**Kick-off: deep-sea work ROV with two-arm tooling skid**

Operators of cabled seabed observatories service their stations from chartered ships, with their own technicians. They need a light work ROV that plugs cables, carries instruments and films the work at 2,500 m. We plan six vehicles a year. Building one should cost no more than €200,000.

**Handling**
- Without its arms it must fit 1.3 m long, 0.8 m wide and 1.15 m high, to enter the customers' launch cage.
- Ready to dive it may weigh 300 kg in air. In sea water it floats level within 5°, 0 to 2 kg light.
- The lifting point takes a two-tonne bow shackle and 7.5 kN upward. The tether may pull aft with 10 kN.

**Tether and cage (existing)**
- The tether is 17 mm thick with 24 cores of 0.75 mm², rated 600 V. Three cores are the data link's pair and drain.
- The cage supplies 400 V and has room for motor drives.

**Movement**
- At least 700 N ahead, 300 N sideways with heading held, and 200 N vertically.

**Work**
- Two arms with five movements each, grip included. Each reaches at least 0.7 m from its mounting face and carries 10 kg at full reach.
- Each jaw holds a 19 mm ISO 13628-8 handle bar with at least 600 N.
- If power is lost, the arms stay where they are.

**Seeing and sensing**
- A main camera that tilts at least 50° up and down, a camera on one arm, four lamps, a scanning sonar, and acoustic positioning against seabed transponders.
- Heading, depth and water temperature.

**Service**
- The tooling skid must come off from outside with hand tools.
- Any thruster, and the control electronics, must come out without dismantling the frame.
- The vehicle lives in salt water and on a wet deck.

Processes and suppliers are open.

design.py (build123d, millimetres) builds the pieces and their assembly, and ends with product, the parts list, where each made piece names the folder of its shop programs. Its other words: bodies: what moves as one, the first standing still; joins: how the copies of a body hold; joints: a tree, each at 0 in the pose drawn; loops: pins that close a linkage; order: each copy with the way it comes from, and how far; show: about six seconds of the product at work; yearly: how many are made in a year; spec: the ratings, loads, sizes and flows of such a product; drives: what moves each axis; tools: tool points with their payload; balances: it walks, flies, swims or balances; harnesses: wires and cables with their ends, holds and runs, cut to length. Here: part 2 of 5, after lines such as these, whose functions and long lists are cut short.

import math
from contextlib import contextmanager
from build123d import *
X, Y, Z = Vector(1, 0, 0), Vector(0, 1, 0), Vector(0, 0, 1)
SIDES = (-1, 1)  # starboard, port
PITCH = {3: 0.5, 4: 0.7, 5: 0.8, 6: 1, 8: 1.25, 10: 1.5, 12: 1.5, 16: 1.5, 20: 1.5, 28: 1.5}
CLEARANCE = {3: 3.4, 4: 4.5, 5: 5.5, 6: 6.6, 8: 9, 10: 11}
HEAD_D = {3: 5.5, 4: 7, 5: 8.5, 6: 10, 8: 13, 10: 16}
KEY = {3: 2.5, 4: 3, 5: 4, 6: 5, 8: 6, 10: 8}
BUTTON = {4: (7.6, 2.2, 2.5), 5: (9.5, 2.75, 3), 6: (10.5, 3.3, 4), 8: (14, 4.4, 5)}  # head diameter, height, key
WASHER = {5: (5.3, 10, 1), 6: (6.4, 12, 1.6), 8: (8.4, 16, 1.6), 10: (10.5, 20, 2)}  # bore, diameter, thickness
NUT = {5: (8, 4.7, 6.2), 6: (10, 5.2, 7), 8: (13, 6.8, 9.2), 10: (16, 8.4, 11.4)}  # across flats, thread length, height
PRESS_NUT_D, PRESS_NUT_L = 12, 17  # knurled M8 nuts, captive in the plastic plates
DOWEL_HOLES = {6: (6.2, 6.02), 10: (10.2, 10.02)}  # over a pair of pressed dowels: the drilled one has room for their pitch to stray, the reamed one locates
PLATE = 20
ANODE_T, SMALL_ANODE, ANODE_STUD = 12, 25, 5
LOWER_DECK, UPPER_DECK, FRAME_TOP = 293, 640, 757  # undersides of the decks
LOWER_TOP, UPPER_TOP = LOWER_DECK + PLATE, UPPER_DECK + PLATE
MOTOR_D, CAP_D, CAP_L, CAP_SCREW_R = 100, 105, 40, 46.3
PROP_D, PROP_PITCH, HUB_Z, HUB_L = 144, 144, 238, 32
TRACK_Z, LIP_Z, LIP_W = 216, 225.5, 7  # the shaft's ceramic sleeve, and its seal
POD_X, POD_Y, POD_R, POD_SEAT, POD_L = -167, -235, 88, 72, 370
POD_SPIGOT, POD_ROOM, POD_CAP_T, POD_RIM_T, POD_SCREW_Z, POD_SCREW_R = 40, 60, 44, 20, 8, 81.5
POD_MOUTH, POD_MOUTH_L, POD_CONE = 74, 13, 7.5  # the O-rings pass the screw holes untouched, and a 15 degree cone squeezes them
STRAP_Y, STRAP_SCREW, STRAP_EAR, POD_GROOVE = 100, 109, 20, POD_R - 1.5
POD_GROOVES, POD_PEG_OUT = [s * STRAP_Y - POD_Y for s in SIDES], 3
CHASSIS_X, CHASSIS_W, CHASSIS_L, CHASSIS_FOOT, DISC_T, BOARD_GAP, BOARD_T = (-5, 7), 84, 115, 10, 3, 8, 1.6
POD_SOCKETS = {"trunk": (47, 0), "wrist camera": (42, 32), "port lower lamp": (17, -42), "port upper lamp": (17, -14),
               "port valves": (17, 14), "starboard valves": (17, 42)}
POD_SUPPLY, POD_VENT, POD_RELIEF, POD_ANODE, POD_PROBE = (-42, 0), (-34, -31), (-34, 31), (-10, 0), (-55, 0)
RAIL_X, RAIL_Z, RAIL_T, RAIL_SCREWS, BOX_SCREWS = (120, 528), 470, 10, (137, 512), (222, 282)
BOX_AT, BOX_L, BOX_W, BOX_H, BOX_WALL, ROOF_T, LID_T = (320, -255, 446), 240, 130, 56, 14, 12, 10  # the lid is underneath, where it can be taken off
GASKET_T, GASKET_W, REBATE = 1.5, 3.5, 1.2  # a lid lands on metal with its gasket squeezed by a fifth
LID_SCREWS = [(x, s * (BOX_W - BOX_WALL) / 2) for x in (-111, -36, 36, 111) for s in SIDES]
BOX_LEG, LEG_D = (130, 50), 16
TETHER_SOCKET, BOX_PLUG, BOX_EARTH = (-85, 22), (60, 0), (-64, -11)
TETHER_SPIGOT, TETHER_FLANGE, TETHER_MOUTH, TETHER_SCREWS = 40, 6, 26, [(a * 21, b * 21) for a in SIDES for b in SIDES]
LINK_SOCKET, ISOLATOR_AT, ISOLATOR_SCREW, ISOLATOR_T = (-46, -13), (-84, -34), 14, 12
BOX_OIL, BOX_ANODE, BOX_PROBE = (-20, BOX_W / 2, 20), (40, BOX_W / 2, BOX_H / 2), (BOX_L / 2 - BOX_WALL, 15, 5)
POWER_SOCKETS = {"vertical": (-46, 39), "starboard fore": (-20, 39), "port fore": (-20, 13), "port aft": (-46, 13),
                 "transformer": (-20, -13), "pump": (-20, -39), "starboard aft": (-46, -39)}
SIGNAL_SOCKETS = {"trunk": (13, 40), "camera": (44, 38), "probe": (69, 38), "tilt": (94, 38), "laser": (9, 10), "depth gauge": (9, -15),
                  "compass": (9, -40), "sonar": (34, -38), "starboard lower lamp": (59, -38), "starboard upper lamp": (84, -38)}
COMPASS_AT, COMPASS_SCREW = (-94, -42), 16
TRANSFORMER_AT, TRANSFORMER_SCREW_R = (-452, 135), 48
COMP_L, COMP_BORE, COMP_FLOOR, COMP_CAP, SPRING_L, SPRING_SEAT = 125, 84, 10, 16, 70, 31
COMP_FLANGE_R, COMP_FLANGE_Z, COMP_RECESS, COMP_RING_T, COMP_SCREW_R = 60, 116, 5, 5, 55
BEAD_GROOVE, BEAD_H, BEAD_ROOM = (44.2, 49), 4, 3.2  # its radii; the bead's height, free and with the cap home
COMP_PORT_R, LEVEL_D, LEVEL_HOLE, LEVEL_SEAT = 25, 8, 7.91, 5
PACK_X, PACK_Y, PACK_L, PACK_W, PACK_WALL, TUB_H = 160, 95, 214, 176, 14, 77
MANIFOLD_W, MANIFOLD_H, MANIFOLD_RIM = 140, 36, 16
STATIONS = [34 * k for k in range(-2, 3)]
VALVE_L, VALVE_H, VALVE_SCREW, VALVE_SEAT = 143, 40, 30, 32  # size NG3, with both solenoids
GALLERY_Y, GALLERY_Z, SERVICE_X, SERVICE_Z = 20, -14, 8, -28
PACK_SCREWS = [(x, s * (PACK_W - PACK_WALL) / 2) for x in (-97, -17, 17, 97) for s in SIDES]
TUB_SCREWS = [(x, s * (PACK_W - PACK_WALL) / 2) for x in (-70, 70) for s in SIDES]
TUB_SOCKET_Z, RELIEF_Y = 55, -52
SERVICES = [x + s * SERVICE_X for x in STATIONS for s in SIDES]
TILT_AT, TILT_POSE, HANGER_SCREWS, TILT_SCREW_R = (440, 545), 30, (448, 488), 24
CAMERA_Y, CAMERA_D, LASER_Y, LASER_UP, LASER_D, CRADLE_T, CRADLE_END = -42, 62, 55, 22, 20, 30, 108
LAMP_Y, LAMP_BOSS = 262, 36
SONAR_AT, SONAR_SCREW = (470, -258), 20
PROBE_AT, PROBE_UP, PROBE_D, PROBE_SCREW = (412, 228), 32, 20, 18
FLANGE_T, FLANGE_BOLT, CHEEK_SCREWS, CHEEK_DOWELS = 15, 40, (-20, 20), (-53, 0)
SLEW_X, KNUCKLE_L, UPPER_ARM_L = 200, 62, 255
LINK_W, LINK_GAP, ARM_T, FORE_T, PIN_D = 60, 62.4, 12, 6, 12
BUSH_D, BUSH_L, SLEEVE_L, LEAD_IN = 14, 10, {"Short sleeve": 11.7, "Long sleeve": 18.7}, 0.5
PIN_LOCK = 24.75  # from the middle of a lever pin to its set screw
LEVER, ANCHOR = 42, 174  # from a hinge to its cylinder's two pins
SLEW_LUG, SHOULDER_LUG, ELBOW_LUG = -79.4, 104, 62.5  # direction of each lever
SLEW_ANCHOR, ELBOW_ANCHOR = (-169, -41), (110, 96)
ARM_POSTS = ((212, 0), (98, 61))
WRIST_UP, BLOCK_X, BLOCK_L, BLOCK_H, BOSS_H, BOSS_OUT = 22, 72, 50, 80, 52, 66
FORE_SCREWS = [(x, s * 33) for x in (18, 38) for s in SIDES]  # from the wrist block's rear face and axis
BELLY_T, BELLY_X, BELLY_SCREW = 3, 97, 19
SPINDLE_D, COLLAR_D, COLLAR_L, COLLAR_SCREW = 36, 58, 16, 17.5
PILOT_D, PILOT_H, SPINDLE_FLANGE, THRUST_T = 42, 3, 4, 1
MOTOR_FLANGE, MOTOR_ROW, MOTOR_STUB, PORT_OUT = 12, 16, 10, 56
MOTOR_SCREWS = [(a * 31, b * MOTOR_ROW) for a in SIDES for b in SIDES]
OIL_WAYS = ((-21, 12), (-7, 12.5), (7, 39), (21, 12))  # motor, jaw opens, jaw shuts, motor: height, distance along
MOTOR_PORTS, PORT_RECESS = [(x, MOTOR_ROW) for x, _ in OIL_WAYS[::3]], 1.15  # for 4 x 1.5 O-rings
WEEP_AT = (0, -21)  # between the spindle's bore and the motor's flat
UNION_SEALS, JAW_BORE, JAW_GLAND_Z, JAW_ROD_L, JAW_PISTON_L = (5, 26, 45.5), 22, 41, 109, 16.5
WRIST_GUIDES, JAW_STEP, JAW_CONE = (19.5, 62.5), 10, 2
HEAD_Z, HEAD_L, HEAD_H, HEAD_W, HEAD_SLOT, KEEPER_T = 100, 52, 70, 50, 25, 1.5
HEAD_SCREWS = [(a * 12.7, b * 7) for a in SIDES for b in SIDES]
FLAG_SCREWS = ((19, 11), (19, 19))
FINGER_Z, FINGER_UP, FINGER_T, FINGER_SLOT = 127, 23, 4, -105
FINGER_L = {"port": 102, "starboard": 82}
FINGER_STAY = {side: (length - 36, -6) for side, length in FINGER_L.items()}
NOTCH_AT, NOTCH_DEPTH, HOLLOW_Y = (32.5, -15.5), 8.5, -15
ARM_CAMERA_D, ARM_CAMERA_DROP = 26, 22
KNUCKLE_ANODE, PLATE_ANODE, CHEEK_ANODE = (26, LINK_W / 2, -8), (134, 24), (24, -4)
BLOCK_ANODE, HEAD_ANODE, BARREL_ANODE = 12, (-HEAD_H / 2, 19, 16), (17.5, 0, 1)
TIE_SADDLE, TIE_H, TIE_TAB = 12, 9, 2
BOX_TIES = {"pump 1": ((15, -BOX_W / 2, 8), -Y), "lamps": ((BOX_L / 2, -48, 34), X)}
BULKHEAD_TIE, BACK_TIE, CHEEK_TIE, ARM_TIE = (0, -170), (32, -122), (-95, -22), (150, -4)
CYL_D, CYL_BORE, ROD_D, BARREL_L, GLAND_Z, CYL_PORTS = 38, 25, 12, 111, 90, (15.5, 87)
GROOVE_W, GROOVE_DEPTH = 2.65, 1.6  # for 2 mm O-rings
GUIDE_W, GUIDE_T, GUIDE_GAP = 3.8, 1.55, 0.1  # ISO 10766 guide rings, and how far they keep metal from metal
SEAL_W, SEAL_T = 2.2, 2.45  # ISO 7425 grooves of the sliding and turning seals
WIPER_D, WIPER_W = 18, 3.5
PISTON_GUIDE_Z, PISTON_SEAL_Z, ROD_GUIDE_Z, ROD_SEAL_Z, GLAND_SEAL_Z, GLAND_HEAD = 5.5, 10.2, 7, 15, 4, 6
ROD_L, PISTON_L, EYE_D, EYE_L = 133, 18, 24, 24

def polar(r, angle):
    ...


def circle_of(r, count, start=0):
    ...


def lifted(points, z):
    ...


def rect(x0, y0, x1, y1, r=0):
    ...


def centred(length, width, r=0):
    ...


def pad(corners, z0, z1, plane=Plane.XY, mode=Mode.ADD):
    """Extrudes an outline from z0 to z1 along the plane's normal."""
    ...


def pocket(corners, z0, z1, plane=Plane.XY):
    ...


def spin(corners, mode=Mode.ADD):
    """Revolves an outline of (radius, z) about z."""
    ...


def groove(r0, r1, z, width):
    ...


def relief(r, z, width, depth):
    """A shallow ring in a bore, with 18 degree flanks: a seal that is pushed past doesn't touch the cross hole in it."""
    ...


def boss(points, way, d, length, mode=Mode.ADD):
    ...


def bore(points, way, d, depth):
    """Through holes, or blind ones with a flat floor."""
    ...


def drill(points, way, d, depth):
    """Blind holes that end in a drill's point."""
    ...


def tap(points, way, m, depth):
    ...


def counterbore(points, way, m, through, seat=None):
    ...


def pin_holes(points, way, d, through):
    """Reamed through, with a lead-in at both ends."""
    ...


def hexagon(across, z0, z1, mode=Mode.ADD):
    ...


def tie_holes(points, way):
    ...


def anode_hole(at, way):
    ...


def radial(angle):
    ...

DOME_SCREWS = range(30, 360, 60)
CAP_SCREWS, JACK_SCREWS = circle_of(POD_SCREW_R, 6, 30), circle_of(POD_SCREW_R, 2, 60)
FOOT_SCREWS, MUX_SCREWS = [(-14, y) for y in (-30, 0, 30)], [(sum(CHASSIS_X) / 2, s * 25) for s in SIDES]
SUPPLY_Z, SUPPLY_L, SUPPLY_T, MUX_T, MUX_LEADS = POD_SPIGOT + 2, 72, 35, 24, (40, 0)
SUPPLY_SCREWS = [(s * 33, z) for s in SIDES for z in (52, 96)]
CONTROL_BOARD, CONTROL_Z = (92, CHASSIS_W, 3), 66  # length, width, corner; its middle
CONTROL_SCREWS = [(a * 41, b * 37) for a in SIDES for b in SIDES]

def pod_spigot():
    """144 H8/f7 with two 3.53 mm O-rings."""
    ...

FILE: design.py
def make_pod_tube():
    mouth = [(POD_MOUTH, 0, -1), (POD_MOUTH, POD_MOUTH_L), (POD_SEAT, POD_MOUTH_L + POD_CONE), (POD_SEAT, POD_SPIGOT + 2), (70, POD_SPIGOT + 4)]
    with BuildPart() as tube:
        spin([*reversed(mouth), (POD_R - 3, 0), (POD_R - 3, 2.5), (POD_R, 2.5),  # a groove to lever the dome off
              (POD_R, POD_L, -0.5), *[(r, POD_L - z, *edge) for r, z, *edge in mouth]])
        for angle in DOME_SCREWS:
            bore([radial(angle) * POD_R + Z * POD_SCREW_Z], -radial(angle), CLEARANCE[5], 18)
        tap(lifted(CAP_SCREWS, POD_L), -Z, 6, 17)
        for z in POD_GROOVES:  # for saddles and straps
            groove(POD_GROOVE, POD_R + 1, z, PLATE + 1)
        drill([(-POD_GROOVE, 0, POD_GROOVES[0])], X, 6.5, POD_PEG_OUT + 0.5)  # for the peg that keeps it from turning
    return tube.part


def make_pod_dome():
    with BuildPart() as dome:
        with BuildSketch(Plane.XZ):
            Circle(POD_R)
            Rectangle(POD_R, POD_R, align=(Align.MIN, Align.MAX), mode=Mode.INTERSECT)
        revolve(axis=Axis.Z)
        spin([(0, 0), (0, -POD_ROOM), (POD_ROOM, -POD_ROOM, 40), (POD_ROOM, 0)], Mode.SUBTRACT)
        pod_spigot()
        for angle in DOME_SCREWS:
            tap([radial(angle) * POD_MOUTH + Z * POD_SCREW_Z], -radial(angle), 5, 9.3)
    return dome.part


def make_pod_cap():
    with BuildPart() as cap:
        spin([(0, -POD_CAP_T), (POD_MOUTH + 1, -POD_CAP_T, -3), (POD_MOUTH + 1, -POD_RIM_T, 1), (POD_R, -POD_RIM_T, -1), (POD_R, 0), (0, 0)])
        pod_spigot()
        trunk, *sockets = POD_SOCKETS.values()
        for m, ports in ((12, [*sockets, POD_VENT, POD_RELIEF]), (16, [POD_SUPPLY]), (20, [trunk])):  # fine threads
            bore(ports, -Z, m - PITCH[m], POD_CAP_T)
            bore(lifted(ports, -POD_CAP_T), Z, m, 16)
        bore(CAP_SCREWS, -Z, CLEARANCE[6], POD_RIM_T)
        bore(JACK_SCREWS, -Z, 6, POD_RIM_T)  # M6: two of its screws jack the cap out
        tap(FOOT_SCREWS, -Z, 5, 12)
        tap([(*POD_ANODE, -POD_CAP_T)], Z, 6, 12)
    return cap.part


def pod_half_ring(high):
    """Lies in a groove of the tube. The through-bolts draw strap and saddle 2 mm together until they meet, which stretches them more than warmth slackens them."""
    outer = POD_GROOVE + 13
    with BuildSketch() as sketch:
        Circle(outer)
        Rectangle(2 * high, 2 * STRAP_SCREW + 22)
        fillet(sketch.vertices().filter_by(lambda v: abs(math.hypot(v.X, v.Y) - outer) < 0.01), 3.5)
        Circle(POD_GROOVE, mode=Mode.SUBTRACT)
        split(bisect_by=Plane.YZ.offset(1))
    extrude(sketch.sketch, PLATE, dir=Z)
    bore([(0, s * STRAP_SCREW, PLATE / 2) for s in SIDES], X, CLEARANCE[8], high)


def make_pod_saddle():
    """Its belly hangs in a window of the deck."""
    with BuildPart() as saddle:
        pod_half_ring(POD_R)
        bore([(POD_GROOVE - 1, 0, PLATE / 2)], X, 5.9, PLATE)
    return saddle.part


def make_pod_strap():
    with BuildPart() as strap:
        pod_half_ring(STRAP_EAR)
    return strap.part


def make_chassis_plate():
    """Carries all the electronics, and leads the power supply's 33 W through its foot into the cap and the sea."""
    low, high = CHASSIS_X
    with BuildPart() as plate:
        pad(rect(low, -CHASSIS_W / 2, high, CHASSIS_W / 2), 0, CHASSIS_L)
        pad(rect(-23, -CHASSIS_W / 2, low, CHASSIS_W / 2), 0, CHASSIS_FOOT)
        bore(FOOT_SCREWS, Z, CLEARANCE[5], CHASSIS_FOOT)
        bore([(low, y, z) for y, z in SUPPLY_SCREWS], X, 4, high - low)  # M4
        tap([(high, y, CONTROL_Z + z) for z, y in CONTROL_SCREWS], -X, 3, 8)
        tap(lifted(MUX_SCREWS, CHASSIS_L), -Z, 4, 14.5)
    return plate.part


def make_chassis_disc():
    with BuildPart() as disc:
        boss([(0, 0)], Z, 139, DISC_T)
        bore(MUX_SCREWS, Z, CLEARANCE[4], DISC_T)
        bore([MUX_LEADS], Z, 32, DISC_T)
    return disc.part


def make_power_supply():
    base = CHASSIS_X[0]
    with BuildPart() as unit:
        pad(rect(base - SUPPLY_T, -55, base, 55, 2), SUPPLY_Z, SUPPLY_Z + SUPPLY_L)
        bore([(base, y, z) for y, z in SUPPLY_SCREWS], -X, CLEARANCE[4], SUPPLY_T)
    return unit.part


def make_multiplexer():
    with BuildPart() as unit:
        pad(centred(100, 70, 2), 0, MUX_T)
        bore(MUX_SCREWS, Z, CLEARANCE[4], MUX_T)
    return unit.part


def make_control_board():
    with BuildPart() as board:
        pad(centred(*CONTROL_BOARD), 0, BOARD_T)
        bore(CONTROL_SCREWS, Z, 3.2, BOARD_T)
    return board.part


def make_leak_probe():
    with BuildPart() as probe:
        pad(centred(14, 6, 1), 0, 5)
    return probe.part


# ---------------------------------------------------------------- junction box

TERMINATION_BOARD, TERMINATION_X = (84, 60, 3), 58  # length, width, corner; its middle
TERMINATION_SCREWS = ((-18, 0), (37, -10), (37, 10))


def make_rail():
    with BuildPart() as rail:
        pad(rect(RAIL_X[0], -10, RAIL_X[1], 10), 0, RAIL_T)
        bore([(x, 0) for x in RAIL_SCREWS], Z, 8, RAIL_T)  # M8
        bore([(x, 0) for x in BOX_SCREWS], Z, CLEARANCE[6], RAIL_T)
    return rail.part


def gasket_rim(length, width, wall):
    return centred(length - 2 * (wall - GASKET_W), width - 2 * (wall - GASKET_W), 11 + GASKET_W)


def make_junction_box():
    """Open below. Its roof has the 400 V connectors in the aft half and the 24 V ones in the forward half."""
    x, y = BOX_L / 2, BOX_W / 2
    with BuildPart() as box:
        pad([(-x, -y, 8), (x, -y, 8), (x, y - 30, 11), (x + 21, y - 30, 8), (x + 21, y, 8), (-x, y, 8)], 0, BOX_H)
        pocket(centred(BOX_L - 2 * BOX_WALL, BOX_W - 2 * BOX_WALL, 11), 0, BOX_H - ROOF_T)
        pocket(gasket_rim(BOX_L, BOX_W, BOX_WALL), 0, REBATE)
        tap(LID_SCREWS, Z, 5, 13.5)
        trunk, *sockets = SIGNAL_SOCKETS.values()
        bore(lifted([*POWER_SOCKETS.values(), LINK_SOCKET, *sockets], BOX_H), -Z, 12, ROOF_T)  # M12 x 1.5
        bore([(*trunk, BOX_H)], -Z, 20, ROOF_T)  # M20 x 1.5
        bore([(*BOX_PLUG, BOX_H)], -Z, 5, ROOF_T)  # M5, to bleed
        bore([(*TETHER_SOCKET, BOX_H)], -Z, TETHER_SPIGOT, ROOF_T)  # H8, for the sealed spigot of the tether's connector
        tap([(TETHER_SOCKET[0] + a, TETHER_SOCKET[1] + b, BOX_H) for a, b in TETHER_SCREWS], -Z, 4, 7.5)
        tap([(ISOLATOR_AT[0] + s * ISOLATOR_SCREW, ISOLATOR_AT[1], BOX_H - ROOF_T) for s in SIDES], Z, 3, 8)
        tap([(COMPASS_AT[0] + s * COMPASS_SCREW, COMPASS_AT[1], BOX_H) for s in SIDES], -Z, 4, 7.5)
        tap([(TERMINATION_X + a, b, BOX_H - ROOF_T) for a, b in TERMINATION_SCREWS], Z, 3, 8)
        tap([(*BOX_EARTH, BOX_H - ROOF_T)], Z, 4, 7.5)
        tap([(a - BOX_AT[0], -y, RAIL_Z - BOX_AT[2]) for a in BOX_SCREWS], Y, 6, 9.5)
        tap([BOX_LEG], Z, 6, 10.5)
        tap([BOX_ANODE], -Y, 6, 9.5)
        for at, out in BOX_TIES.values():
            tie_holes([at], -out)
        bore([BOX_OIL], -Y, 5, BOX_WALL)  # M5 oil port
    return box.part


def make_junction_lid():
    with BuildPart() as lid:
        pad(centred(BOX_L, BOX_W, 8), 0, LID_T)
        counterbore(LID_SCREWS, Z, 5, LID_T)
        bore([BOX_PLUG], Z, 5, LID_T)  # M5, to drain
    return lid.part


def make_gasket(length, width, wall):
    with BuildPart() as gasket:
        pad(gasket_rim(length, width, wall), 0, GASKET_T)
        pocket(centred(length - 2 * wall, width - 2 * wall, 11), 0, GASKET_T)
    return gasket.part


def make_termination_board():
    with BuildPart() as board:
        pad(centred(*TERMINATION_BOARD), 0, BOARD_T)
        bore(TERMINATION_SCREWS, Z, 3.2, BOARD_T)
    return board.part


def make_link_isolator():
    with BuildPart() as isolator:
        pad(centred(36, 20, 2), 0, ISOLATOR_T)
        counterbore([(s * ISOLATOR_SCREW, 0, ISOLATOR_T) for s in SIDES], -Z, 3, ISOLATOR_T, 2)
    return isolator.part


def make_box_leg():
    high = BOX_AT[2] - LOWER_TOP
    with BuildPart() as leg:
        boss([(0, 0)], Z, LEG_D, high)
        tap([(0, 0)], Z, 8, 17)
        tap([(0, 0, high)], -Z, 6, 14)
    return leg.part


# ---------------------------------------------------------------- compensators and valve packs

COMP_PORTS, COMP_SCREWS = [polar(COMP_PORT_R, angle) for angle in (60, 120, 300)], circle_of(COMP_SCREW_R, 8, 22.5)
COMP_RIM_PORTS = [(s * 38, 0) for s in SIDES]  # the upper one bleeds, the lower one has the relief valve


def make_compensator_body():
    """Its recess takes the diaphragm's bead and pilots the cap, which lands on the flange outside it."""
    top = COMP_L + COMP_RECESS
    with BuildPart() as body:
        spin([(15, 0), (MOTOR_D / 2, 0, -2), (MOTOR_D / 2, COMP_FLANGE_Z), (COMP_FLANGE_R, COMP_FLANGE_Z), (COMP_FLANGE_R, top), (BEAD_GROOVE[1], top, -LEAD_IN), (BEAD_GROOVE[1], COMP_L),
              (COMP_BORE / 2, COMP_L, -1), (COMP_BORE / 2, COMP_FLOOR + 5), (SPRING_SEAT, COMP_FLOOR + 5), (SPRING_SEAT, COMP_FLOOR), (15, COMP_FLOOR)])
        bore(lifted(COMP_SCREWS, top), -Z, CLEARANCE[4], top - COMP_FLANGE_Z)
    return body.part


def make_compensator_ring():
    """Backs the plastic flange, and holds the threads of the cap's screws."""
    with BuildPart() as ring:
        spin(rect(MOTOR_D / 2 + 0.4, 0, COMP_FLANGE_R, COMP_RING_T))
        bore(COMP_SCREWS, Z, 4, COMP_RING_T)  # M4
    return ring.part


def make_compensator_cap():
    """z = 0 on the diaphragm's 1 mm web."""
    lip, pilot, land = BEAD_GROOVE[0], BEAD_GROOVE[1] - 0.15, COMP_RECESS - 1
    with BuildPart() as cap:
        spin([(0, 0), (lip, 0, -0.5), (lip, BEAD_ROOM - 1), (pilot, BEAD_ROOM - 1), (pilot, land), (COMP_FLANGE_R, land), (COMP_FLANGE_R, COMP_CAP, -0.5), (0, COMP_CAP)])
        bore(COMP_SCREWS, Z, CLEARANCE[4], COMP_CAP)
        bore(COMP_PORTS + COMP_RIM_PORTS, Z, 5, COMP_CAP)  # M5 oil ports
        bore([(0, 0)], Z, 8, COMP_CAP)  # M8, for the fill coupling
    return cap.part


def make_compensator_piston():
    with BuildPart() as piston:
        spin([(0, 0), (SPRING_SEAT, 0), (SPRING_SEAT, -22, -0.5), (38, -22), (38, 10, 3), (0, 10)])
        drill([(0, 0)], Z, LEVEL_HOLE, LEVEL_SEAT + 0.7)
    return piston.part


def make_level_rod():
    """Its end is flush with the compensator's floor when that is full, and sinks 1 mm for each 5 cm3 given."""
    with BuildPart() as rod:
        boss([(0, 0)], Z, LEVEL_D, COMP_FLOOR + SPRING_L + LEVEL_SEAT)
    return rod.part


def make_diaphragm():
    """Rolling diaphragm: its bead is the cap's seal, squeezed by a fifth; its fold rolls between piston and bore."""
    crown, wall, bead = COMP_FLOOR + SPRING_L + 10 - COMP_L, COMP_BORE / 2, sum(BEAD_GROOVE) / 2
    with BuildPart() as diaphragm:
        spin([(0, crown), (38, crown), (38, crown - 14), (wall, crown - 14), (wall, 0), (bead, 0), (bead, 1), (wall - 1, 1), (wall - 1, crown - 13),
              (39, crown - 13), (39, crown + 1), (0, crown + 1)])
        with Locations((0, 0, BEAD_ROOM / 2)):
            Torus(bead, BEAD_H / 2)
    return diaphragm.part


def make_manifold():
    with BuildPart() as manifold:
        pad(centred(PACK_L, PACK_W, 8), -MANIFOLD_RIM, 0)
        pad(centred(PACK_L, MANIFOLD_W), -MANIFOLD_H, 0)
        counterbore(lifted(PACK_SCREWS, -MANIFOLD_RIM), Z, 5, MANIFOLD_RIM)
        for s in SIDES:  # pressure and return galleries, M12 x 1.5 at both ends
            bore([(-PACK_L / 2, s * GALLERY_Y, GALLERY_Z)], X, 10.5, PACK_L)
            bore([(s * PACK_L / 2, k * GALLERY_Y, GALLERY_Z) for k in SIDES], -s * X, 12, 14)
            bore([(x, s * GALLERY_Y) for x in STATIONS], -Z, 4.2, -GALLERY_Z)
            tap([(x, s * VALVE_SCREW) for x in STATIONS], -Z, 4, 10)
        bore([(88, GALLERY_Y)], -Z, 4.2, -GALLERY_Z)  # opens the tub to the return gallery, and so to the compensators
        bore([(x, MANIFOLD_W / 2, SERVICE_Z) for x in SERVICES], -Y, 6.8, MANIFOLD_W)
        for s in SIDES:  # M8, for a hose outboard and its relief cartridge inboard
            bore([(x, s * MANIFOLD_W / 2, SERVICE_Z) for x in SERVICES], -s * Y, 8, 12)
        bore([(x, y) for x in SERVICES for y in (0, RELIEF_Y)], -Z, 3.3, -SERVICE_Z)  # from the valve, and from the cartridge's outlet into the tub
    return manifold.part


def make_valve_tub():
    with BuildPart() as tub:
        pad(centred(PACK_L, PACK_W, 8), 0, TUB_H)
        pocket(centred(PACK_L - 2 * PACK_WALL, PACK_W - 2 * PACK_WALL, 11), 0, TUB_H - 6)
        pocket(gasket_rim(PACK_L, PACK_W, PACK_WALL), 0, REBATE)
        tap(PACK_SCREWS, Z, 5, 18)
        tap(lifted(TUB_SCREWS, TUB_H), -Z, 8, 22)
        tap([(0, PACK_W / 2, TUB_H / 2)], -Y, 6, 9.5)  # for the anode
        for s in SIDES:  # M12 x 1.5, for the connector and the oil plug
            bore([(s * PACK_L / 2, 0, TUB_SOCKET_Z)], -s * X, 12, PACK_WALL)
    return tub.part


VALVE_BOARD = (166, 70, 3)  # length, width, corner


def make_valve_board():
    with BuildPart() as board:
        pad(centred(*VALVE_BOARD), 0, BOARD_T)
    return board.part


def make_valve():
    high = VALVE_H - 2
    with BuildPart() as valve:
        pad(centred(30, 70, 2), 0, high)
        pad(rect(-14.5, 4, 14.5, 33, 3), -VALVE_L / 2, VALVE_L / 2, Plane.XZ)  # solenoids
        pad(centred(12, 6), high, VALVE_H)  # coil pins
        counterbore([(0, s * VALVE_SCREW, high) for s in SIDES], -Z, 4, high, high - VALVE_SEAT)
    return valve.part


PUMP_END = 200
PUMP_PORTS = circle_of(24, 4, 45)


def make_pump_unit():
    with BuildPart() as unit:
        spin([(0, -170), (MOTOR_D / 2, -170, 6), (MOTOR_D / 2, 135, 3), (42, 135), (42, PUMP_END, 3), (0, PUMP_END)])
        bore(lifted(PUMP_PORTS, PUMP_END), -Z, 12, 14)
        bore([(0, 0, -170)], Z, 12, 21)
        bore([(-30, 0, -170)], Z, 5, 8)
    return unit.part


TRANSFORMER_H = 125
TRANSFORMER_IN, TRANSFORMER_OUT = (0, -35, TRANSFORMER_H), (0, 35, TRANSFORMER_H)


def make_transformer():
    with BuildPart() as pot:
        spin([(0, 0), (65, 0, -1), (65, TRANSFORMER_H, 5), (0, TRANSFORMER_H)])
        bore(circle_of(TRANSFORMER_SCREW_R, 3), Z, 8, 18)
        bore([TRANSFORMER_IN], -Z, 12, SOCKET_REACH + 1)
        bore([TRANSFORMER_OUT], -Z, 16, POD_CAP_T + 1)
    return pot.part


# ---------------------------------------------------------------- cameras, lamps and sensors

def make_camera_hanger():
    with BuildPart() as hanger:
        pad([(432, UPPER_DECK), (386, 512, 12), (452, 476, 12), (508, UPPER_DECK)], 0, PLATE)
        pocket([(440, 580, 6), (464, 580, 6), (474, 608, 6), (450, 608, 6)], 0, PLATE)
        bore([TILT_AT], Z, BUSH_D, PLATE)
        bore([Vector(TILT_AT) + Vector(p) for p in circle_of(TILT_SCREW_R, 3, 30)], Z, CLEARANCE[5], PLATE)
        bore([Vector(TILT_AT) + Vector(p) for p in circle_of(TILT_SCREW_R, 3, 30)], Z, 10.5, 6)
        tap([(x, UPPER_DECK, PLATE / 2) for x in HANGER_SCREWS], -Y, 8, 22)
    return hanger.part


def make_camera_cradle():
    """z is the line of sight, x points down, y lies along the tilt axis."""
    with BuildPart() as cradle:
        pad([(-14, -CRADLE_END), (14, -CRADLE_END), (14, CAMERA_Y - 41, 6), (41, CAMERA_Y - 41, 18), (41, CAMERA_Y + 41, 18), (14, CAMERA_Y + 41, 6), (14, CRADLE_END),
             (-14, CRADLE_END), (-14, LASER_Y + 20, 6), (-41, LASER_Y + 20, 12), (-41, CAMERA_Y - 41, 18), (-14, CAMERA_Y - 41, 6)], -CRADLE_T / 2, CRADLE_T / 2)
        bore([(0, CAMERA_Y, -CRADLE_T / 2)], Z, CAMERA_D + 0.2, CRADLE_T)
        bore([(-LASER_UP, LASER_Y, -CRADLE_T / 2)], Z, LASER_D + 0.2, CRADLE_T)
        for s in SIDES:
            drill([(0, s * CRADLE_END)], -s * Y, PIN_D, 21)
        bore([(-41, CAMERA_Y), (-41, LASER_Y), *[(-14, s * (CRADLE_END - 10)) for s in SIDES]], X, 5, 12)  # M5 set screws
    return cradle.part


def make_tilt_case():
    with BuildPart() as case:
        pad(rect(-34, -34, 84, 52, 12), 0, 70)
        boss([(0, 0, 70)], Z, 56, 6)
        boss([(-34, 30, 35)], -X, 14, 12)  # cable gland
        bore([(0, 0)], Z, PIN_D + 0.1, 30)
        bore(circle_of(TILT_SCREW_R, 3, 30), Z, 5, 14)
    return case.part


def make_tilt_shaft():
    with BuildPart() as shaft:
        spin([(0, -41), (PIN_D / 2, -41, -0.5), (PIN_D / 2, 30), (0, 30)])
        pocket(rect(-7, -6, -5, 6), -41, -24)  # flat for the set screw
    return shaft.part


def make_camera():
    r = CAMERA_D / 2
    with BuildPart() as camera:
        spin([(0, -80), (8, -80), (8, -65), (r, -65, 4), (r, 55), (36, 58), (36, 92, 4), (27, 92), (25, 82), (0, 82)])
    return camera.part


def make_lamp():
    with BuildPart() as lamp:
        spin([(0, -78), (11, -78, 4), (13, -46), (29, -30, 6), (31, 22), (36, 26), (36, 64, 7), (26, 64), (25, 52), (0, 52)])
        for z in (-18, -10, -2, 6, 14):  # cooling ribs
            groove(27, 33, z, 3)
        boss([(0, 0)], X, 20, LAMP_BOSS)
        bore([(LAMP_BOSS, 0)], -X, 8, 16)
    return lamp.part


def make_port_glass():
    with BuildPart() as glass:
        spin([(0, 0), (24.9, 0), (24.9, 5, -1), (0, 5)])
    return glass.part


def make_laser():
    with BuildPart() as laser:
        spin([(0, -80), (5, -80), (7, -60), (LASER_D / 2, -60), (LASER_D / 2, 110, -1), (6, 110), (6, 107), (0, 107)])
    return laser.part


def make_sonar():
    with BuildPart() as sonar:
        spin([(0, 0), (36, 0, 2), (36, -26), (38, -26), (38, -36), (36, -36), (36, -100, 16), (0, -100)])
        boss([(-30, 0, -16)], -X, 14, 12)  # cable gland
        bore([(0, s * SONAR_SCREW) for s in SIDES], -Z, 8, 17)
    return sonar.part


def make_sonar_block():
    with BuildPart() as block:
        pad(centred(60, 90, 12), 0, PLATE)
        bore([(0, s * SONAR_SCREW) for s in SIDES], Z, CLEARANCE[8], PLATE)
        bore([(-21, -34)], Z, CLEARANCE[6], PLATE)
        drill([(-8, -45, PLATE / 2)], Y, 12, 12)
    return block.part


def make_beacon():
    with BuildPart() as beacon:
        spin([(0, 0), (21, 0, 2), (21, -118), (33, -120, 2), (33, -172), (0, -172)])
        bore([(0, 0)], -Z, 8, 17)
    return beacon.part


def make_beacon_transducer():
    with BuildPart() as head:
        spin([(0, -172), (33, -172), (33, -220, 5), (4, -220), (3, -258), (5, -260), (5, -268, 2), (0, -268)])
    return head.part


def make_probe_block():
    with BuildPart() as block:
        pad([(-PROBE_UP, -26), (26, -26, 6), (26, 26, 6), (-PROBE_UP, 26)], -15, 15)
        bore([(0, 0, -15)], Z, PROBE_D + 0.2, 30)
        bore([(26, 0)], -X, 5, 20)  # M5 set screw
        tap([(-PROBE_UP, s * PROBE_SCREW) for s in SIDES], X, 8, 21)
    return block.part


def make_probe():
    with BuildPart() as probe:
        spin([(0, -100), (8, -100), (14, -92), (14, -55), (PROBE_D / 2, -50), (PROBE_D / 2, 70, 5), (0, 70)])
    return probe.part


def make_compass():
    with BuildPart() as compass:
        pad(centred(52, 44, 4), 0, 42)
        counterbore([(s * COMPASS_SCREW, 0, 42) for s in SIDES], -Z, 4, 42, 8)
        boss([(0, 0, 42)], Z, 12, 10)  # cable gland
    return compass.part


def make_depth_gauge():
    with BuildPart() as gauge:
        pad(rect(-45, -58, 15, 12, 8), 0, 34)
        boss([(-20, 12, 14)], Y, 12, 10)  # cable gland
        bore([(0, 0, 34)], -Z, 8, 16)
    return gauge.part


def make_wrist_camera():
    r = ARM_CAMERA_D / 2
    with BuildPart() as camera:
        spin([(0, -35), (5, -35), (8, -15), (r, -15, 2), (r, 55), (10, 58), (10, 80), (r, 83), (r, 128, 1), (9, 128), (9, 126), (0, 126)])
    return camera.part


def make_wrist_camera_mount():
    with BuildPart() as mount:
        pad([(ARM_CAMERA_DROP, -25), (ARM_CAMERA_DROP, 25), (-21, 25, 2), (-21, -25, 2)], -10, 10)
        bore([(0, 0, -10)], Z, ARM_CAMERA_D + 0.2, 20)
        bore([(-21, s * BELLY_SCREW) for s in SIDES], X, CLEARANCE[4], 21 + ARM_CAMERA_DROP)
        bore([(-21, 0)], X, 5, 10)  # M5 set screw
    return mount.part


# ---------------------------------------------------------------- arm links

def make_base_flange():
    with BuildPart() as flange:
        pad(rect(-60, -52, 54, 52, 8), 0, FLANGE_T)
        bore([(a * FLANGE_BOLT, b * FLANGE_BOLT) for a in SIDES for b in SIDES], Z, 10, FLANGE_T)  # four M10 on 80 x 80
        counterbore([(y, s * (LINK_GAP + ARM_T) / 2) for y in CHEEK_SCREWS for s in SIDES], Z, 8, FLANGE_T)
        pin_holes([(y, s * (LINK_GAP + ARM_T) / 2) for y in CHEEK_DOWELS for s in SIDES], Z, 5.98, FLANGE_T)
    return flange.part


def make_base_cheek():
    back = FLANGE_T - SLEW_X
    with BuildPart() as cheek:
        pad([(back, -60), (-70, -60, 40), (22, -20, 22), (22, 20, 22), (-70, 54, 40), (back, 54)], 0, ARM_T)
        pin_holes([(0, 0), SLEW_ANCHOR], Z, PIN_D, ARM_T)
        tap([(back, y, ARM_T / 2) for y in CHEEK_SCREWS], X, 8, 22)
        for y, d in zip(CHEEK_DOWELS, DOWEL_HOLES[6]):
            drill([(back, y, ARM_T / 2)], X, d, 12)
        bore([CHEEK_TIE], Z, 4, ARM_T)  # M4
    return cheek.part


def make_knuckle():
    """Carries the slew pin (z) and the shoulder pin (y), with a lever for each."""
    half = LINK_W / 2
    slew_lug, (lug_x, lug_z) = polar(LEVER, SLEW_LUG), polar(LEVER, SHOULDER_LUG)
    lug_x += KNUCKLE_L
    with BuildPart() as knuckle:
        pad([(-17, 14, 16), (-17, -10, 16), (-6, -55, 12), (22, -55, 12), (22, -half, 8), (KNUCKLE_L + 20, -half), (KNUCKLE_L + 20, half), (15, half, 20)], -half, 60)
        pad([(-20, -half), (40, -half, 20), (KNUCKLE_L + 19, -16, 18), (KNUCKLE_L + 19, 8, 18), (lug_x + 13, lug_z + 14, 12), (lug_x - 14, lug_z + 14, 12), (lug_x - 14, half), (-20, half)],
            -60, 60, Plane.XZ, Mode.INTERSECT)
        pocket(rect(22, -CYL_D / 2 - 0.5, 120, CYL_D / 2 + 0.5, 8), -half, 60)  # fork for the shoulder cylinder
        pocket(rect(-40, -EYE_D / 2 - 0.5, 28, EYE_D / 2 + 0.5, 8), 12, 60, Plane.XZ)  # fork for the slew cylinder's eye
        pocket(rect(-40, -EYE_D / 2 - 0.5, -12, EYE_D / 2 + 0.5, 8), 4, 12, Plane.XZ)  # clears its rod at full slew
        pin_holes([(0, 0, -half)], Z, BUSH_D, LINK_W)
        pin_holes([(*slew_lug, -half)], Z, PIN_D, LINK_W)
        pin_holes([(KNUCKLE_L, -half)], Y, BUSH_D, LINK_W)
        pin_holes([(lug_x, -half, lug_z)], Y, PIN_D, LINK_W)
        bore([(*slew_lug, PIN_LOCK)], -Y, 5, 20)  # M5 set screws
        bore([(lug_x, PIN_LOCK, lug_z)], Z, 5, 20)
        anode_hole(KNUCKLE_ANODE, -Y)
    return knuckle.part

def make_upper_arm_plate():
    with BuildPart() as plate:
        pad([(-22, -22, 21), (UPPER_ARM_L + 17, -16, 15), (UPPER_ARM_L + 17, 11, 16), (101, 121, 16), (52, 28, 30), (-22, 22, 21)], 0, ARM_T)
        for z in (0, ARM_T - 3):  # recesses between the rim and two ribs
            pocket([(20, -13, 6), (72, -12, 6), (86, 68, 6), (60, 19, 8), (20, 15, 6)], z, z + 3)
            pocket([(80, -12, 6), (160, -10, 6), (160, 15, 8), (205, 15, 6), (213, 39, 6), (134, 90, 6), (112, 72, 6), (112, 42, 8), (90, 40, 6)], z, z + 3)
            pocket([(226, -9, 6), (240, -9, 6), (240, 22, 6), (220, 35, 6)], z, z + 3)
        pin_holes([(0, 0), (UPPER_ARM_L, 0), (ANCHOR, 0), ELBOW_ANCHOR], Z, PIN_D, ARM_T)
        bore(ARM_POSTS, Z, CLEARANCE[8], ARM_T)
        bore([ARM_TIE], Z, 9, ARM_T)
        bore([PLATE_ANODE], Z, 4, ARM_T)  # M4
    return plate.part


def make_arm_post():
    with BuildPart() as post:
        spin([(0, 0), (7.5, 0, -0.5), (7.5, LINK_GAP, -0.5), (0, LINK_GAP)])
        tap([(0, 0)], Z, 8, 16)
        tap([(0, 0, LINK_GAP)], -Z, 8, 16)
    return post.part


def make_forearm_cheek():
    low, high, front = WRIST_UP - BLOCK_H / 2, WRIST_UP + BLOCK_H / 2, BLOCK_X + BLOCK_L
    with BuildPart() as cheek:
        pad([(-20, low, 10), (front, low), (front, high), (12, high, 25), (-20, 12, 18)], 0, FORE_T)
        pocket(rect(BLOCK_X - 6, WRIST_UP - BOSS_H / 2 - 0.2, front + 20, WRIST_UP + BOSS_H / 2 + 0.2, 5.5), 0, FORE_T)
        pin_holes([(0, 0)], Z, BUSH_D, FORE_T)
        pin_holes([polar(LEVER, ELBOW_LUG)], Z, PIN_D, FORE_T)
        bore([(BLOCK_X + x, WRIST_UP + z) for x, z in FORE_SCREWS], Z, CLEARANCE[5], FORE_T)
        bore([CHEEK_ANODE], Z, 4, FORE_T)  # M4
    return cheek.part


def make_belly_plate():
    with BuildPart() as plate:
        pad(rect(-14, -LINK_W / 2, BLOCK_X + BLOCK_L, LINK_W / 2, 2), 0, BELLY_T)
        bore([(BELLY_X, s * BELLY_SCREW) for s in SIDES], Z, CLEARANCE[4], BELLY_T)
    return plate.part


def make_wrist_block():
    """z is the wrist axis; the boss with the four hose ports stands toward +y."""
    half, r, mouth = LINK_W / 2 - FORE_T, SPINDLE_D / 2, BLOCK_L + PILOT_H
    with BuildPart() as block:
        pad(rect(-BLOCK_H / 2, -half, BLOCK_H / 2, half), 0, BLOCK_L)
        pad(rect(-BOSS_H / 2, -LINK_W / 2, BOSS_H / 2, BOSS_OUT), 0, BLOCK_L)
        boss([(0, 0, BLOCK_L)], Z, PILOT_D - 0.04, PILOT_H)  # centres the collar
        spin([(0, 0), (r, 0), (r, mouth - 3), (r + 1, mouth), (0, mouth)], Mode.SUBTRACT)
        for _, z in OIL_WAYS[1:3]:
            relief(r, z, 5, 0.5)
        tap(MOTOR_SCREWS, Z, 5, 10)
        tap([(a * COLLAR_SCREW, b * COLLAR_SCREW, BLOCK_L) for a in SIDES for b in SIDES], -Z, 4, 10.5)
        for s in SIDES:
            tap([(z, s * half, x) for x, z in FORE_SCREWS], -s * Y, 5, 12)
            tap([(s * BLOCK_H / 2, k * BELLY_SCREW, BELLY_X - BLOCK_X) for k in SIDES], -s * X, 4, 12.5)
            anode_hole((s * BLOCK_H / 2, 0, BLOCK_ANODE), -s * X)
        for x, z in OIL_WAYS:  # cross drillings, M5 for the hose ends and for the sealed plugs at the boss
            drill([(x, BOSS_OUT, z)], -Y, 4.2, 53)
            bore([(x, BOSS_OUT, z)], -Y, 5, 7)
            drill([(x, PORT_OUT)], Z, 4.2, z + 3)
            bore([(x, PORT_OUT)], Z, 5, 7)
        drill(MOTOR_PORTS, Z, 3.3, OIL_WAYS[0][1] + 3)
        bore([*MOTOR_PORTS, WEEP_AT], Z, 7, PORT_RECESS)  # the weep opens the room behind the spindle to the sea
    return block.part


def make_wrist_motor():
    """Gear set, valve plate and shaft seal only: the spindle's guide rings are its bearings. Its flats go between the cheeks."""
    with BuildPart() as motor:
        pad(centred(74, 47, 6), -MOTOR_FLANGE, 0)
        spin([(0, -36), (29.5, -36, 3), (29.5, -MOTOR_FLANGE), (0, -MOTOR_FLANGE)])
        pad(centred(BLOCK_H, 47), -40, 0, mode=Mode.INTERSECT)
        bore([(0, 0)], -Z, 14.1, MOTOR_STUB)
        bore(MOTOR_SCREWS, -Z, CLEARANCE[5], MOTOR_FLANGE)
        bore(MOTOR_PORTS, -Z, 3.3, 8)
    return motor.part


def make_wrist_motor_shaft():
    with BuildPart() as shaft:
        boss([(0, 0, -MOTOR_STUB)], Z, 14, MOTOR_STUB + 6.5)
        for s in SIDES:  # driving tang
            pocket(rect(-8, s * 3.45, 8, s * 8), 0.5, 7)
    return shaft.part


def make_wrist_spindle():
    """Rotary union, jaw cylinder and neck in one; it runs on a guide ring in the block and another in the collar."""
    land, flange, step = SPINDLE_D / 2 - GUIDE_GAP, BLOCK_L + PILOT_H + THRUST_T, JAW_GLAND_Z + JAW_STEP
    with BuildPart() as spindle:
        spin([(0, 1), (land, 1, -1), (land, flange), (20.5, flange), (20.5, flange + SPINDLE_FLANGE), (land, flange + SPINDLE_FLANGE), (land, HEAD_Z, -0.5),
              (JAW_BORE / 2 + 0.5, HEAD_Z, -0.3), (JAW_BORE / 2 + 0.5, step + JAW_CONE), (JAW_BORE / 2, step), (JAW_BORE / 2, 10.5), (0, 10.5)])
        for z in UNION_SEALS:
            groove(SPINDLE_D / 2 - SEAL_T, SPINDLE_D, z, SEAL_W)
        for z in WRIST_GUIDES:
            groove(SPINDLE_D / 2 - GUIDE_T, SPINDLE_D, z, GUIDE_W + 0.2)
        for _, z in OIL_WAYS[1:3]:
            groove(SPINDLE_D / 2 - GROOVE_DEPTH, SPINDLE_D, z, 4)
            bore([(SPINDLE_D / 2, 0, z)], -X, 2.5, 9)
        pocket(centred(22, 7, 3.2), 1, 7)  # takes the motor's tang
        tap(lifted(HEAD_SCREWS, HEAD_Z), -Z, 4, 12.5)
    return spindle.part


def make_wrist_collar():
    recess = PILOT_H + SPINDLE_FLANGE + 2 * THRUST_T + 0.1
    with BuildPart() as collar:
        spin([(PILOT_D / 2, 0, -LEAD_IN), (COLLAR_D / 2, 0), (COLLAR_D / 2, COLLAR_L, -0.5), (SPINDLE_D / 2, COLLAR_L), (SPINDLE_D / 2, recess, -LEAD_IN), (PILOT_D / 2, recess)])
        bore([(a * COLLAR_SCREW, b * COLLAR_SCREW) for a in SIDES for b in SIDES], Z, CLEARANCE[4], COLLAR_L)
    return collar.part


def rod_seal_seats(length):
    groove(0, ROD_D / 2 + SEAL_T, ROD_SEAL_Z, SEAL_W)
    bore([(0, 0, length)], -Z, WIPER_D, WIPER_W)


def make_jaw_gland():
    length, step = HEAD_Z - JAW_GLAND_Z, JAW_STEP + 0.2
    with BuildPart() as gland:
        spin([(ROD_D / 2, 0, -0.5), (JAW_BORE / 2 - 0.02, 0, -0.5), (JAW_BORE / 2 - 0.02, step), (JAW_BORE / 2 + 0.48, step + JAW_CONE), (JAW_BORE / 2 + 0.48, length),
              (6.5, length), (6.5, 25), (ROD_D / 2, 25)])
        groove(JAW_BORE / 2 - GROOVE_DEPTH, JAW_BORE, GLAND_SEAL_Z, GROOVE_W)
        rod_seal_seats(length)
    return gland.part


def make_jaw_piston():
    """z = 0 at the pin that drives the fingers. The piston is the stop at both ends, where its chamfers leave the ports open."""
    r = ROD_D / 2 - 0.02
    with BuildPart() as piston:
        spin([(0, -JAW_ROD_L), (JAW_BORE / 2 - 0.04, -JAW_ROD_L, -2.5), (JAW_BORE / 2 - 0.04, JAW_PISTON_L - JAW_ROD_L, -2.5), (r, JAW_PISTON_L - JAW_ROD_L), (r, 7, -1), (0, 7)])
        groove(JAW_BORE / 2 - GROOVE_DEPTH, JAW_BORE, JAW_PISTON_L / 2 - JAW_ROD_L, GROOVE_W)
        for s in SIDES:
            pocket(rect(-7, s * 3, 7, s * 7), -14, 7)
        bore([(0, -3)], Y, 5.97, 6)
    return piston.part


def make_jaw_head():
    with BuildPart() as head:
        pad([(-HEAD_H / 2, 0, 8), (HEAD_H / 2, 0, 8), (HEAD_H / 2, HEAD_L, 8), (-HEAD_H / 2, HEAD_L, 8)], -HEAD_W / 2, HEAD_W / 2, Plane.XZ)
        pocket(centred(HEAD_H + 2, HEAD_SLOT), 10, HEAD_L)
        bore([(0, 0)], Z, 13, 10)
        counterbore(lifted(HEAD_SCREWS, 10), -Z, 4, 10)
        bore([(s * FINGER_UP, -HEAD_W / 2, FINGER_Z - HEAD_Z) for s in SIDES], Y, 8.2, HEAD_W)
        pocket(rect(-3.25, FINGER_Z - HEAD_Z - 11, 3.25, FINGER_Z - HEAD_Z + 11, 3.2), -HEAD_W, HEAD_W, Plane.XZ)  # guides the drive pin
        tap([(HEAD_H / 2, y, z) for y, z in FLAG_SCREWS], -X, 3, 7.5)
        anode_hole(HEAD_ANODE, X)
    return head.part


def make_wrist_flag():
    """Shows the pilot how the starboard hand is turned."""
    with BuildPart() as flag:
        pad([(14, 6, 2), (25, 6, 3), (34, -10, 3), (56, -10, 2), (56, 7, 2), (35, 7, 3), (25, 24, 2), (14, 24, 2)], 0, KEEPER_T)
        bore(FLAG_SCREWS, Z, CLEARANCE[3], KEEPER_T)
    return flag.part


def make_jaw_cover():
    """Shuts the drive pin in."""
    with BuildPart() as cover:
        pad(rect(1 - HEAD_H / 2, 1, HEAD_H / 2 - 1, HEAD_L - 1, 7), 0, KEEPER_T)
        bore([(s * FINGER_UP, FINGER_Z - HEAD_Z) for s in SIDES], Z, 8.5, KEEPER_T)
    return cover.part


def make_finger_plate(side):
    """The V seats a 19 mm ISO 13628-8 handle bar with the fingers 10 degrees open, where their tips still clear a T-handle's stem."""
    tip, (x, y) = FINGER_L[side], NOTCH_AT
    lip = y - NOTCH_DEPTH
    notch = [(x - NOTCH_DEPTH, lip, 1.5), (x, y, 3), (x + NOTCH_DEPTH, lip, 1.5), (x + 2 * NOTCH_DEPTH, HOLLOW_Y, 4)]
    with BuildPart() as finger:
        pad([(-11, 11, 10), (-17, -30, 8), (3, -35, 8), (9, lip, 6), *notch, (tip - 28, HOLLOW_Y, 8), (tip - 14, -24, 3), (tip - 5, -26, 2),
             (tip, -17, 6), (tip - 22, 3, 40), (tip - 57, 10, 80)], 0, FINGER_T)
        pocket(rect(19.4, -3.15, 27.6, 3.15, 3.1), 0, FINGER_T, Plane((0, 0), x_dir=radial(FINGER_SLOT), z_dir=Z))
        bore([(0, 0)], Z, 12, FINGER_T)
        bore([FINGER_STAY[side]], Z, 6, FINGER_T)
    return finger.part


def make_finger_hub(gap):
    end = HEAD_SLOT / 2 - 0.2
    with BuildPart() as hub:
        spin([(4.1, -end), (6.015, -end, -0.3), (6.015, -gap / 2), (7.5, -gap / 2), (7.5, gap / 2), (6.015, gap / 2), (6.015, end, -0.3), (4.1, end)])
    return hub.part


def make_finger_stay(gap):
    end = gap / 2 + FINGER_T
    with BuildPart() as stay:
        spin([(0, -end), (3, -end, -0.8), (3, -gap / 2), (4.5, -gap / 2), (4.5, gap / 2), (3, gap / 2), (3, end, -0.8), (0, end)])
    return stay.part


def make_sleeve(bore_d, outer_d, length):
    with BuildPart() as sleeve:
        spin(rect(bore_d / 2, 0, outer_d / 2, length))
    return sleeve.part


def make_eye_sleeve(length):
    """Its spigot is pressed into a cylinder's eye as the bearing; the rest centres the cylinder between a link's plates."""
    r, spigot = PIN_D / 2 + 0.05, BUSH_D / 2 + 0.02
    with BuildPart() as sleeve:
        spin([(r, 0.5 - EYE_D / 2), (spigot, 0.5 - EYE_D / 2, -0.4), (spigot, 0), (9, 0), (9, length, -1), (r, length, -LEAD_IN)])
    return sleeve.part


# ---------------------------------------------------------------- hinge cylinders

def make_cylinder_barrel():
    with BuildPart() as barrel:
        spin([(0, -13), (CYL_D / 2, -13, -5), (CYL_D / 2, BARREL_L, -0.5), (14, BARREL_L), (14, GLAND_Z + 8), (CYL_BORE / 2, GLAND_Z + 8, -0.7), (CYL_BORE / 2, 12), (0, 12)])
        groove(0, 14.2, GLAND_Z + 8 + GROOVE_W / 2, GROOVE_W)  # thread relief
        relief(CYL_BORE / 2, CYL_PORTS[1], 5.2, 0.3)
        bore([(0, -CYL_D / 2)], Y, BUSH_D, CYL_D)
        ports = [(CYL_D / 2, 0, z) for z in CYL_PORTS]
        bore(ports, -X, 11, 1)
        bore(ports, -X, 5, 8)  # M5
        bore([BARREL_ANODE], X, 16, 2)
        anode_hole(BARREL_ANODE, -X)
    return barrel.part


def make_cylinder_gland():
    length, r = BARREL_L - GLAND_Z, ROD_D / 2 + 1.5 * GUIDE_GAP
    top = length + GLAND_HEAD
    with BuildPart() as gland:
        spin([(r, 0, -0.5), (CYL_BORE / 2 - 0.02, 0, -0.5), (CYL_BORE / 2 - 0.02, 10), (14, 10, -1), (14, length), (18, length), (18, top, -1), (r, top)])
        groove(CYL_BORE / 2 - GROOVE_DEPTH, CYL_D, GLAND_SEAL_Z, GROOVE_W)
        groove(12.9, 15, length - GROOVE_W / 2, GROOVE_W)  # thread relief
        groove(0, ROD_D / 2 + GUIDE_T, ROD_GUIDE_Z, GUIDE_W + 0.2)
        rod_seal_seats(top)
        drill([(s * 13, 0, top) for s in SIDES], -Z, 3.3, 3)  # for a pin spanner
    return gland.part


def make_piston_rod():
    """z = 0 at the eye's pin; the piston's chamfers leave the ports open at both ends of its stroke."""
    r, land = ROD_D / 2 - 0.02, CYL_BORE / 2 - GUIDE_GAP
    with BuildPart() as rod:
        spin([(0, -ROD_L), (land, -ROD_L, -2.5), (land, PISTON_L - ROD_L, -3), (r, PISTON_L - ROD_L), (r, -EYE_L, -0.3), (5, -EYE_L), (5, 13 - EYE_L, -1), (0, 13 - EYE_L)])
        groove(CYL_BORE / 2 - GUIDE_T, CYL_D, PISTON_GUIDE_Z - ROD_L, GUIDE_W + 0.2)
        groove(CYL_BORE / 2 - SEAL_T, CYL_D, PISTON_SEAL_Z - ROD_L, SEAL_W)
        groove(4, 5.5, GROOVE_W / 2 - EYE_L, GROOVE_W)  # thread relief
    return rod.part


def make_rod_eye():
    with BuildPart() as eye:
        spin([(0, -EYE_L), (EYE_D / 2, -EYE_L, -3), (EYE_D / 2, 12, -4), (0, 12)])
        bore([(0, -EYE_D / 2)], Y, BUSH_D, EYE_D)
        tap([(0, 0, -EYE_L)], Z, 10, 16)
    return eye.part


# ---------------------------------------------------------------- standard parts

def make_screw(kind, m, length):
    """A sems screw is a cap screw with a captive washer, for the seats in plastic."""
    washer = WASHER[m][2] if kind == "Sems" else 0
    with BuildPart() as screw:
        spin([(0, 0), (m / 2, 0), (m / 2, washer - length, -0.1 * m), (0, washer - length)])
        if washer:
            boss([(0, 0)], Z, WASHER[m][1], washer)
        if kind in ("Cap", "Sems"):
            spin([(0, 0), (HEAD_D[m] / 2, 0), (HEAD_D[m] / 2, washer + m, -0.1 * m), (0, washer + m)])
            hexagon(KEY[m], washer + 0.45 * m, washer + m, Mode.SUBTRACT)
        elif kind == "Button":
            d, high, key = BUTTON[m]
            spin([(0, 0), (d / 2, 0), (d / 2, 0.2 * high), (0.4 * d, 0.65 * high), (0.24 * d, high), (0, high)])
            hexagon(key, 0.3 * high, high, Mode.SUBTRACT)
        else:
            hexagon(m / 2, -0.45 * m, 0, Mode.SUBTRACT)
    return screw.part


def make_lock_nut(m):
    across, threaded, high = NUT[m]
    with BuildPart() as nut:
        hexagon(across, 0, threaded)
        spin([(0, threaded), (0.47 * across, threaded), (0.4 * across, high), (0, high)])
        bore([(0, 0)], Z, m, high)
    return nut.part


def make_barrel_nut():
    with BuildPart() as nut:
        boss([(0, 0, -PLATE / 2)], Z, 12, PLATE)
        bore([(0, -6)], Y, 8, 12)
        pocket(centred(1.5, 14), -PLATE / 2, 1.5 - PLATE / 2)
    return nut.part


def make_press_nut():
    with BuildPart() as nut:
        spin([(4, -PRESS_NUT_L), (PRESS_NUT_D / 2, -PRESS_NUT_L, -LEAD_IN), (PRESS_NUT_D / 2, 0), (10, 0), (10, 2), (4, 2)])
    return nut.part


def make_button_anode():
    with BuildPart() as anode:
        hexagon(13, 0, 8)
        spin([(0, 0), (2, 0), (2, -ANODE_STUD, -0.4), (0, -ANODE_STUD)])
    return anode.part


def make_dowel(d, length):
    with BuildPart() as dowel:
        spin([(0, 0), (d / 2, 0, -0.1 * d), (d / 2, length, -0.1 * d), (0, length)])
    return dowel.part


def make_clevis_pin(d, grip):
    """DIN 1445, with head and threaded end."""
    m, threaded, head, high, flats = {8: (6, 11, 14, 3, 11), 12: (10, 17, 20, 4, 17)}[d]
    with BuildPart() as pin:
        spin([(0, high), (head / 2, high, -1), (head / 2, 0), (d / 2 - 0.02, 0), (d / 2 - 0.02, -grip, -0.4), (m / 2, -grip), (m / 2, -grip - threaded, -0.1 * m), (0, -grip - threaded)])
        for s in SIDES:
            pocket(rect(-head, s * flats / 2, head, s * head), 0, high)
    return pin.part


def make_set_collar():
    with BuildPart() as collar:
        spin(rect(PIN_D / 2 + 0.01, 0, 11, 12, -0.5))
        bore([(11, 0, 6)], -X, 6, 8)
    return collar.part


def make_o_ring(bore_d, cord):
    with BuildPart() as ring:
        Torus((bore_d + cord) / 2, cord / 2)
    return ring.part


def make_split_guide_ring(bore_d):
    with BuildPart() as ring:
        spin(rect(bore_d / 2 + 0.01, -GUIDE_W / 2, bore_d / 2 + GUIDE_T - 0.01, GUIDE_W / 2))
        pocket(rect(0, -1, bore_d, 1), -GUIDE_W, GUIDE_W)
    return ring.part


def make_glide_seal(d, s):
    """A ring that slides on the diameter d, and the 1.78 mm O-ring that presses it from inside (s = -1) or outside (s = 1)."""
    with BuildPart() as seal:
        spin(rect(d / 2, 0.1 - SEAL_W / 2, d / 2 + s * 1.05, SEAL_W / 2 - 0.1, -0.2))
        Torus(d / 2 + s * 1.9, 1.78 / 2)
    return seal.part


def make_wiper():
    with BuildPart() as wiper:
        spin([(7.2, -WIPER_W), (WIPER_D / 2, -WIPER_W, -0.3), (WIPER_D / 2, 0), (ROD_D / 2 - 0.02, 0), (ROD_D / 2 - 0.02, -0.5), (7.2, -2)])
        bore([(ROD_D / 2 + 0.5, 0)], -Z, 0.5, WIPER_W)  # vents the room between wiper and rod seal
    return wiper.part


def make_eye_bush():
    with BuildPart() as bush:
        spin(rect(PIN_D / 2 + 0.02, -BUSH_L, BUSH_D / 2, 0, -0.3))
    return bush.part


def make_flanged_bush():
    with BuildPart() as bush:
        spin([(6.02, -8), (BUSH_D / 2, -8, -0.5), (BUSH_D / 2, 0), (10, 0), (10, 1, -LEAD_IN), (6.02, 1, -LEAD_IN)])
    return bush.part


def make_shaft_seal():
    with BuildPart() as seal:
        spin([(9, 0), (13, 0, -0.4), (13, LIP_W, -0.4), (11.5, LIP_W), (11.5, 2), (9.6, 2), (9.6, 6.6), (9.1, 6.6), (7.5, 5), (8.9, 2)])
    return seal.part


def make_seal_track():
    with BuildPart() as sleeve:
        spin([(6, TRACK_Z), (7.5, TRACK_Z), (7.5, HUB_Z, -0.5), (6, HUB_Z)])
    return sleeve.part


def make_circlip():
    with BuildPart() as clip:
        spin(rect(10.8, -0.6, 13.6, 0.6))
        pocket(rect(0, -3, 14, 3), -1, 1)
    return clip.part


SOCKET_H, SOCKET_REACH = 16, 20


def make_socket(m, reach):
    """Bulkhead connector; its insert ends in solder cups or flying leads, so it may seat at any angle."""
    with BuildPart() as socket:
        spin([(0, -reach), (m / 2 - 1, -reach), (m / 2 - 1, -12), (m / 2, -12), (m / 2, 0), (m / 2 + 2, 0), (m / 2 + 2, SOCKET_H, -0.5), (0, SOCKET_H)])
        hexagon(m + 6, 0, 6)
    return socket.part


def make_tether_connector():
    """Size M40 on a square flange; its 21 contacts stand 7 mm apart."""
    r = TETHER_SPIGOT / 2 - 0.03
    with BuildPart() as socket:
        spin([(0, -SOCKET_REACH), (r - 1, -SOCKET_REACH), (r - 1, -ROOF_T), (r, -ROOF_T, -LEAD_IN), (r, 0), (22, 0), (22, TETHER_MOUTH, -0.5), (0, TETHER_MOUTH)])
        pad(centred(52, 52, 5), 0, TETHER_FLANGE)
        bore(TETHER_SCREWS, Z, CLEARANCE[4], TETHER_FLANGE)
    return socket.part


def make_screw_plug(m, collar, key):
    with BuildPart() as plug:
        spin([(0, -m), (m / 2, -m, -0.5), (m / 2, 0), (collar / 2, 0), (collar / 2, 3, -0.5), (0, 3)])
        hexagon(key, 3 - 0.8 * key, 3, Mode.SUBTRACT)
    return plug.part


def make_screw_in_valve(m, across, high, nose=0):
    """A coupling or relief valve; a cartridge's nose seals in the tapping hole beyond its outlet."""
    with BuildPart() as valve:
        spin([(0, -m), (m / 2, -m, -0.4), (m / 2, 0), (0.45 * across, 0), (0.45 * across, high, -0.5), (0, high)])
        hexagon(across, 0, 5)
        if nose:
            boss([(0, 0)], -Z, m - PITCH[m], nose)
    return valve.part


FITTINGS = {5: (8, 5, 20, 8), 8: (11, 8, 22, 8), 12: (17, 10, 30, 14)}  # stud across flats, thread length, height, swivel nut across flats


def make_hose_end(m):
    """A stud adapter, screwed in bare, and the swivel nut and ferrule of the finished hose that goes onto it."""
    across, threaded, high, nut = FITTINGS[m]
    with BuildPart() as end:
        spin([(0, -threaded), (m / 2, -threaded, -0.4), (m / 2, 0), (0, 0)])
        spin([(0, 0), (0.45 * nut, 0), (0.45 * nut, high, -0.5), (0, high)])
        hexagon(across, 0, 0.2 * high)
        hexagon(nut, 0.3 * high, 0.6 * high)
        bore([(0, 0, -threaded)], Z, 0.4 * m, threaded + high)
    return end.part


BANJO_UP, BANJO_OUT = 5, 18


def make_banjo():
    with BuildPart() as banjo:
        spin([(0, -5), (2.5, -5, -0.4), (2.5, 0), (5, 0), (5, 10), (0, 10)])
        hexagon(8, 10, 13)
        boss([(0, 0, BANJO_UP)], X, 7, BANJO_OUT)
        bore([(0, 0, -5)], Z, 2, 12)
        bore([(0, 0, BANJO_UP)], X, 1.8, BANJO_OUT)
    return banjo.part


def make_tie_mount():
    with BuildPart() as mount:
        pad(rect(-6, -6, TIE_SADDLE + 6, 6, 2), 0, TIE_TAB)
        pad(rect(TIE_SADDLE - 6, -6, TIE_SADDLE + 6, 6, 2), 0, TIE_H)
        pocket(rect(TIE_SADDLE - 3.5, -7, TIE_SADDLE + 3.5, 7), 2, TIE_H - 3)
        bore([(0, 0)], Z, CLEARANCE[4], TIE_TAB)
    return mount.part
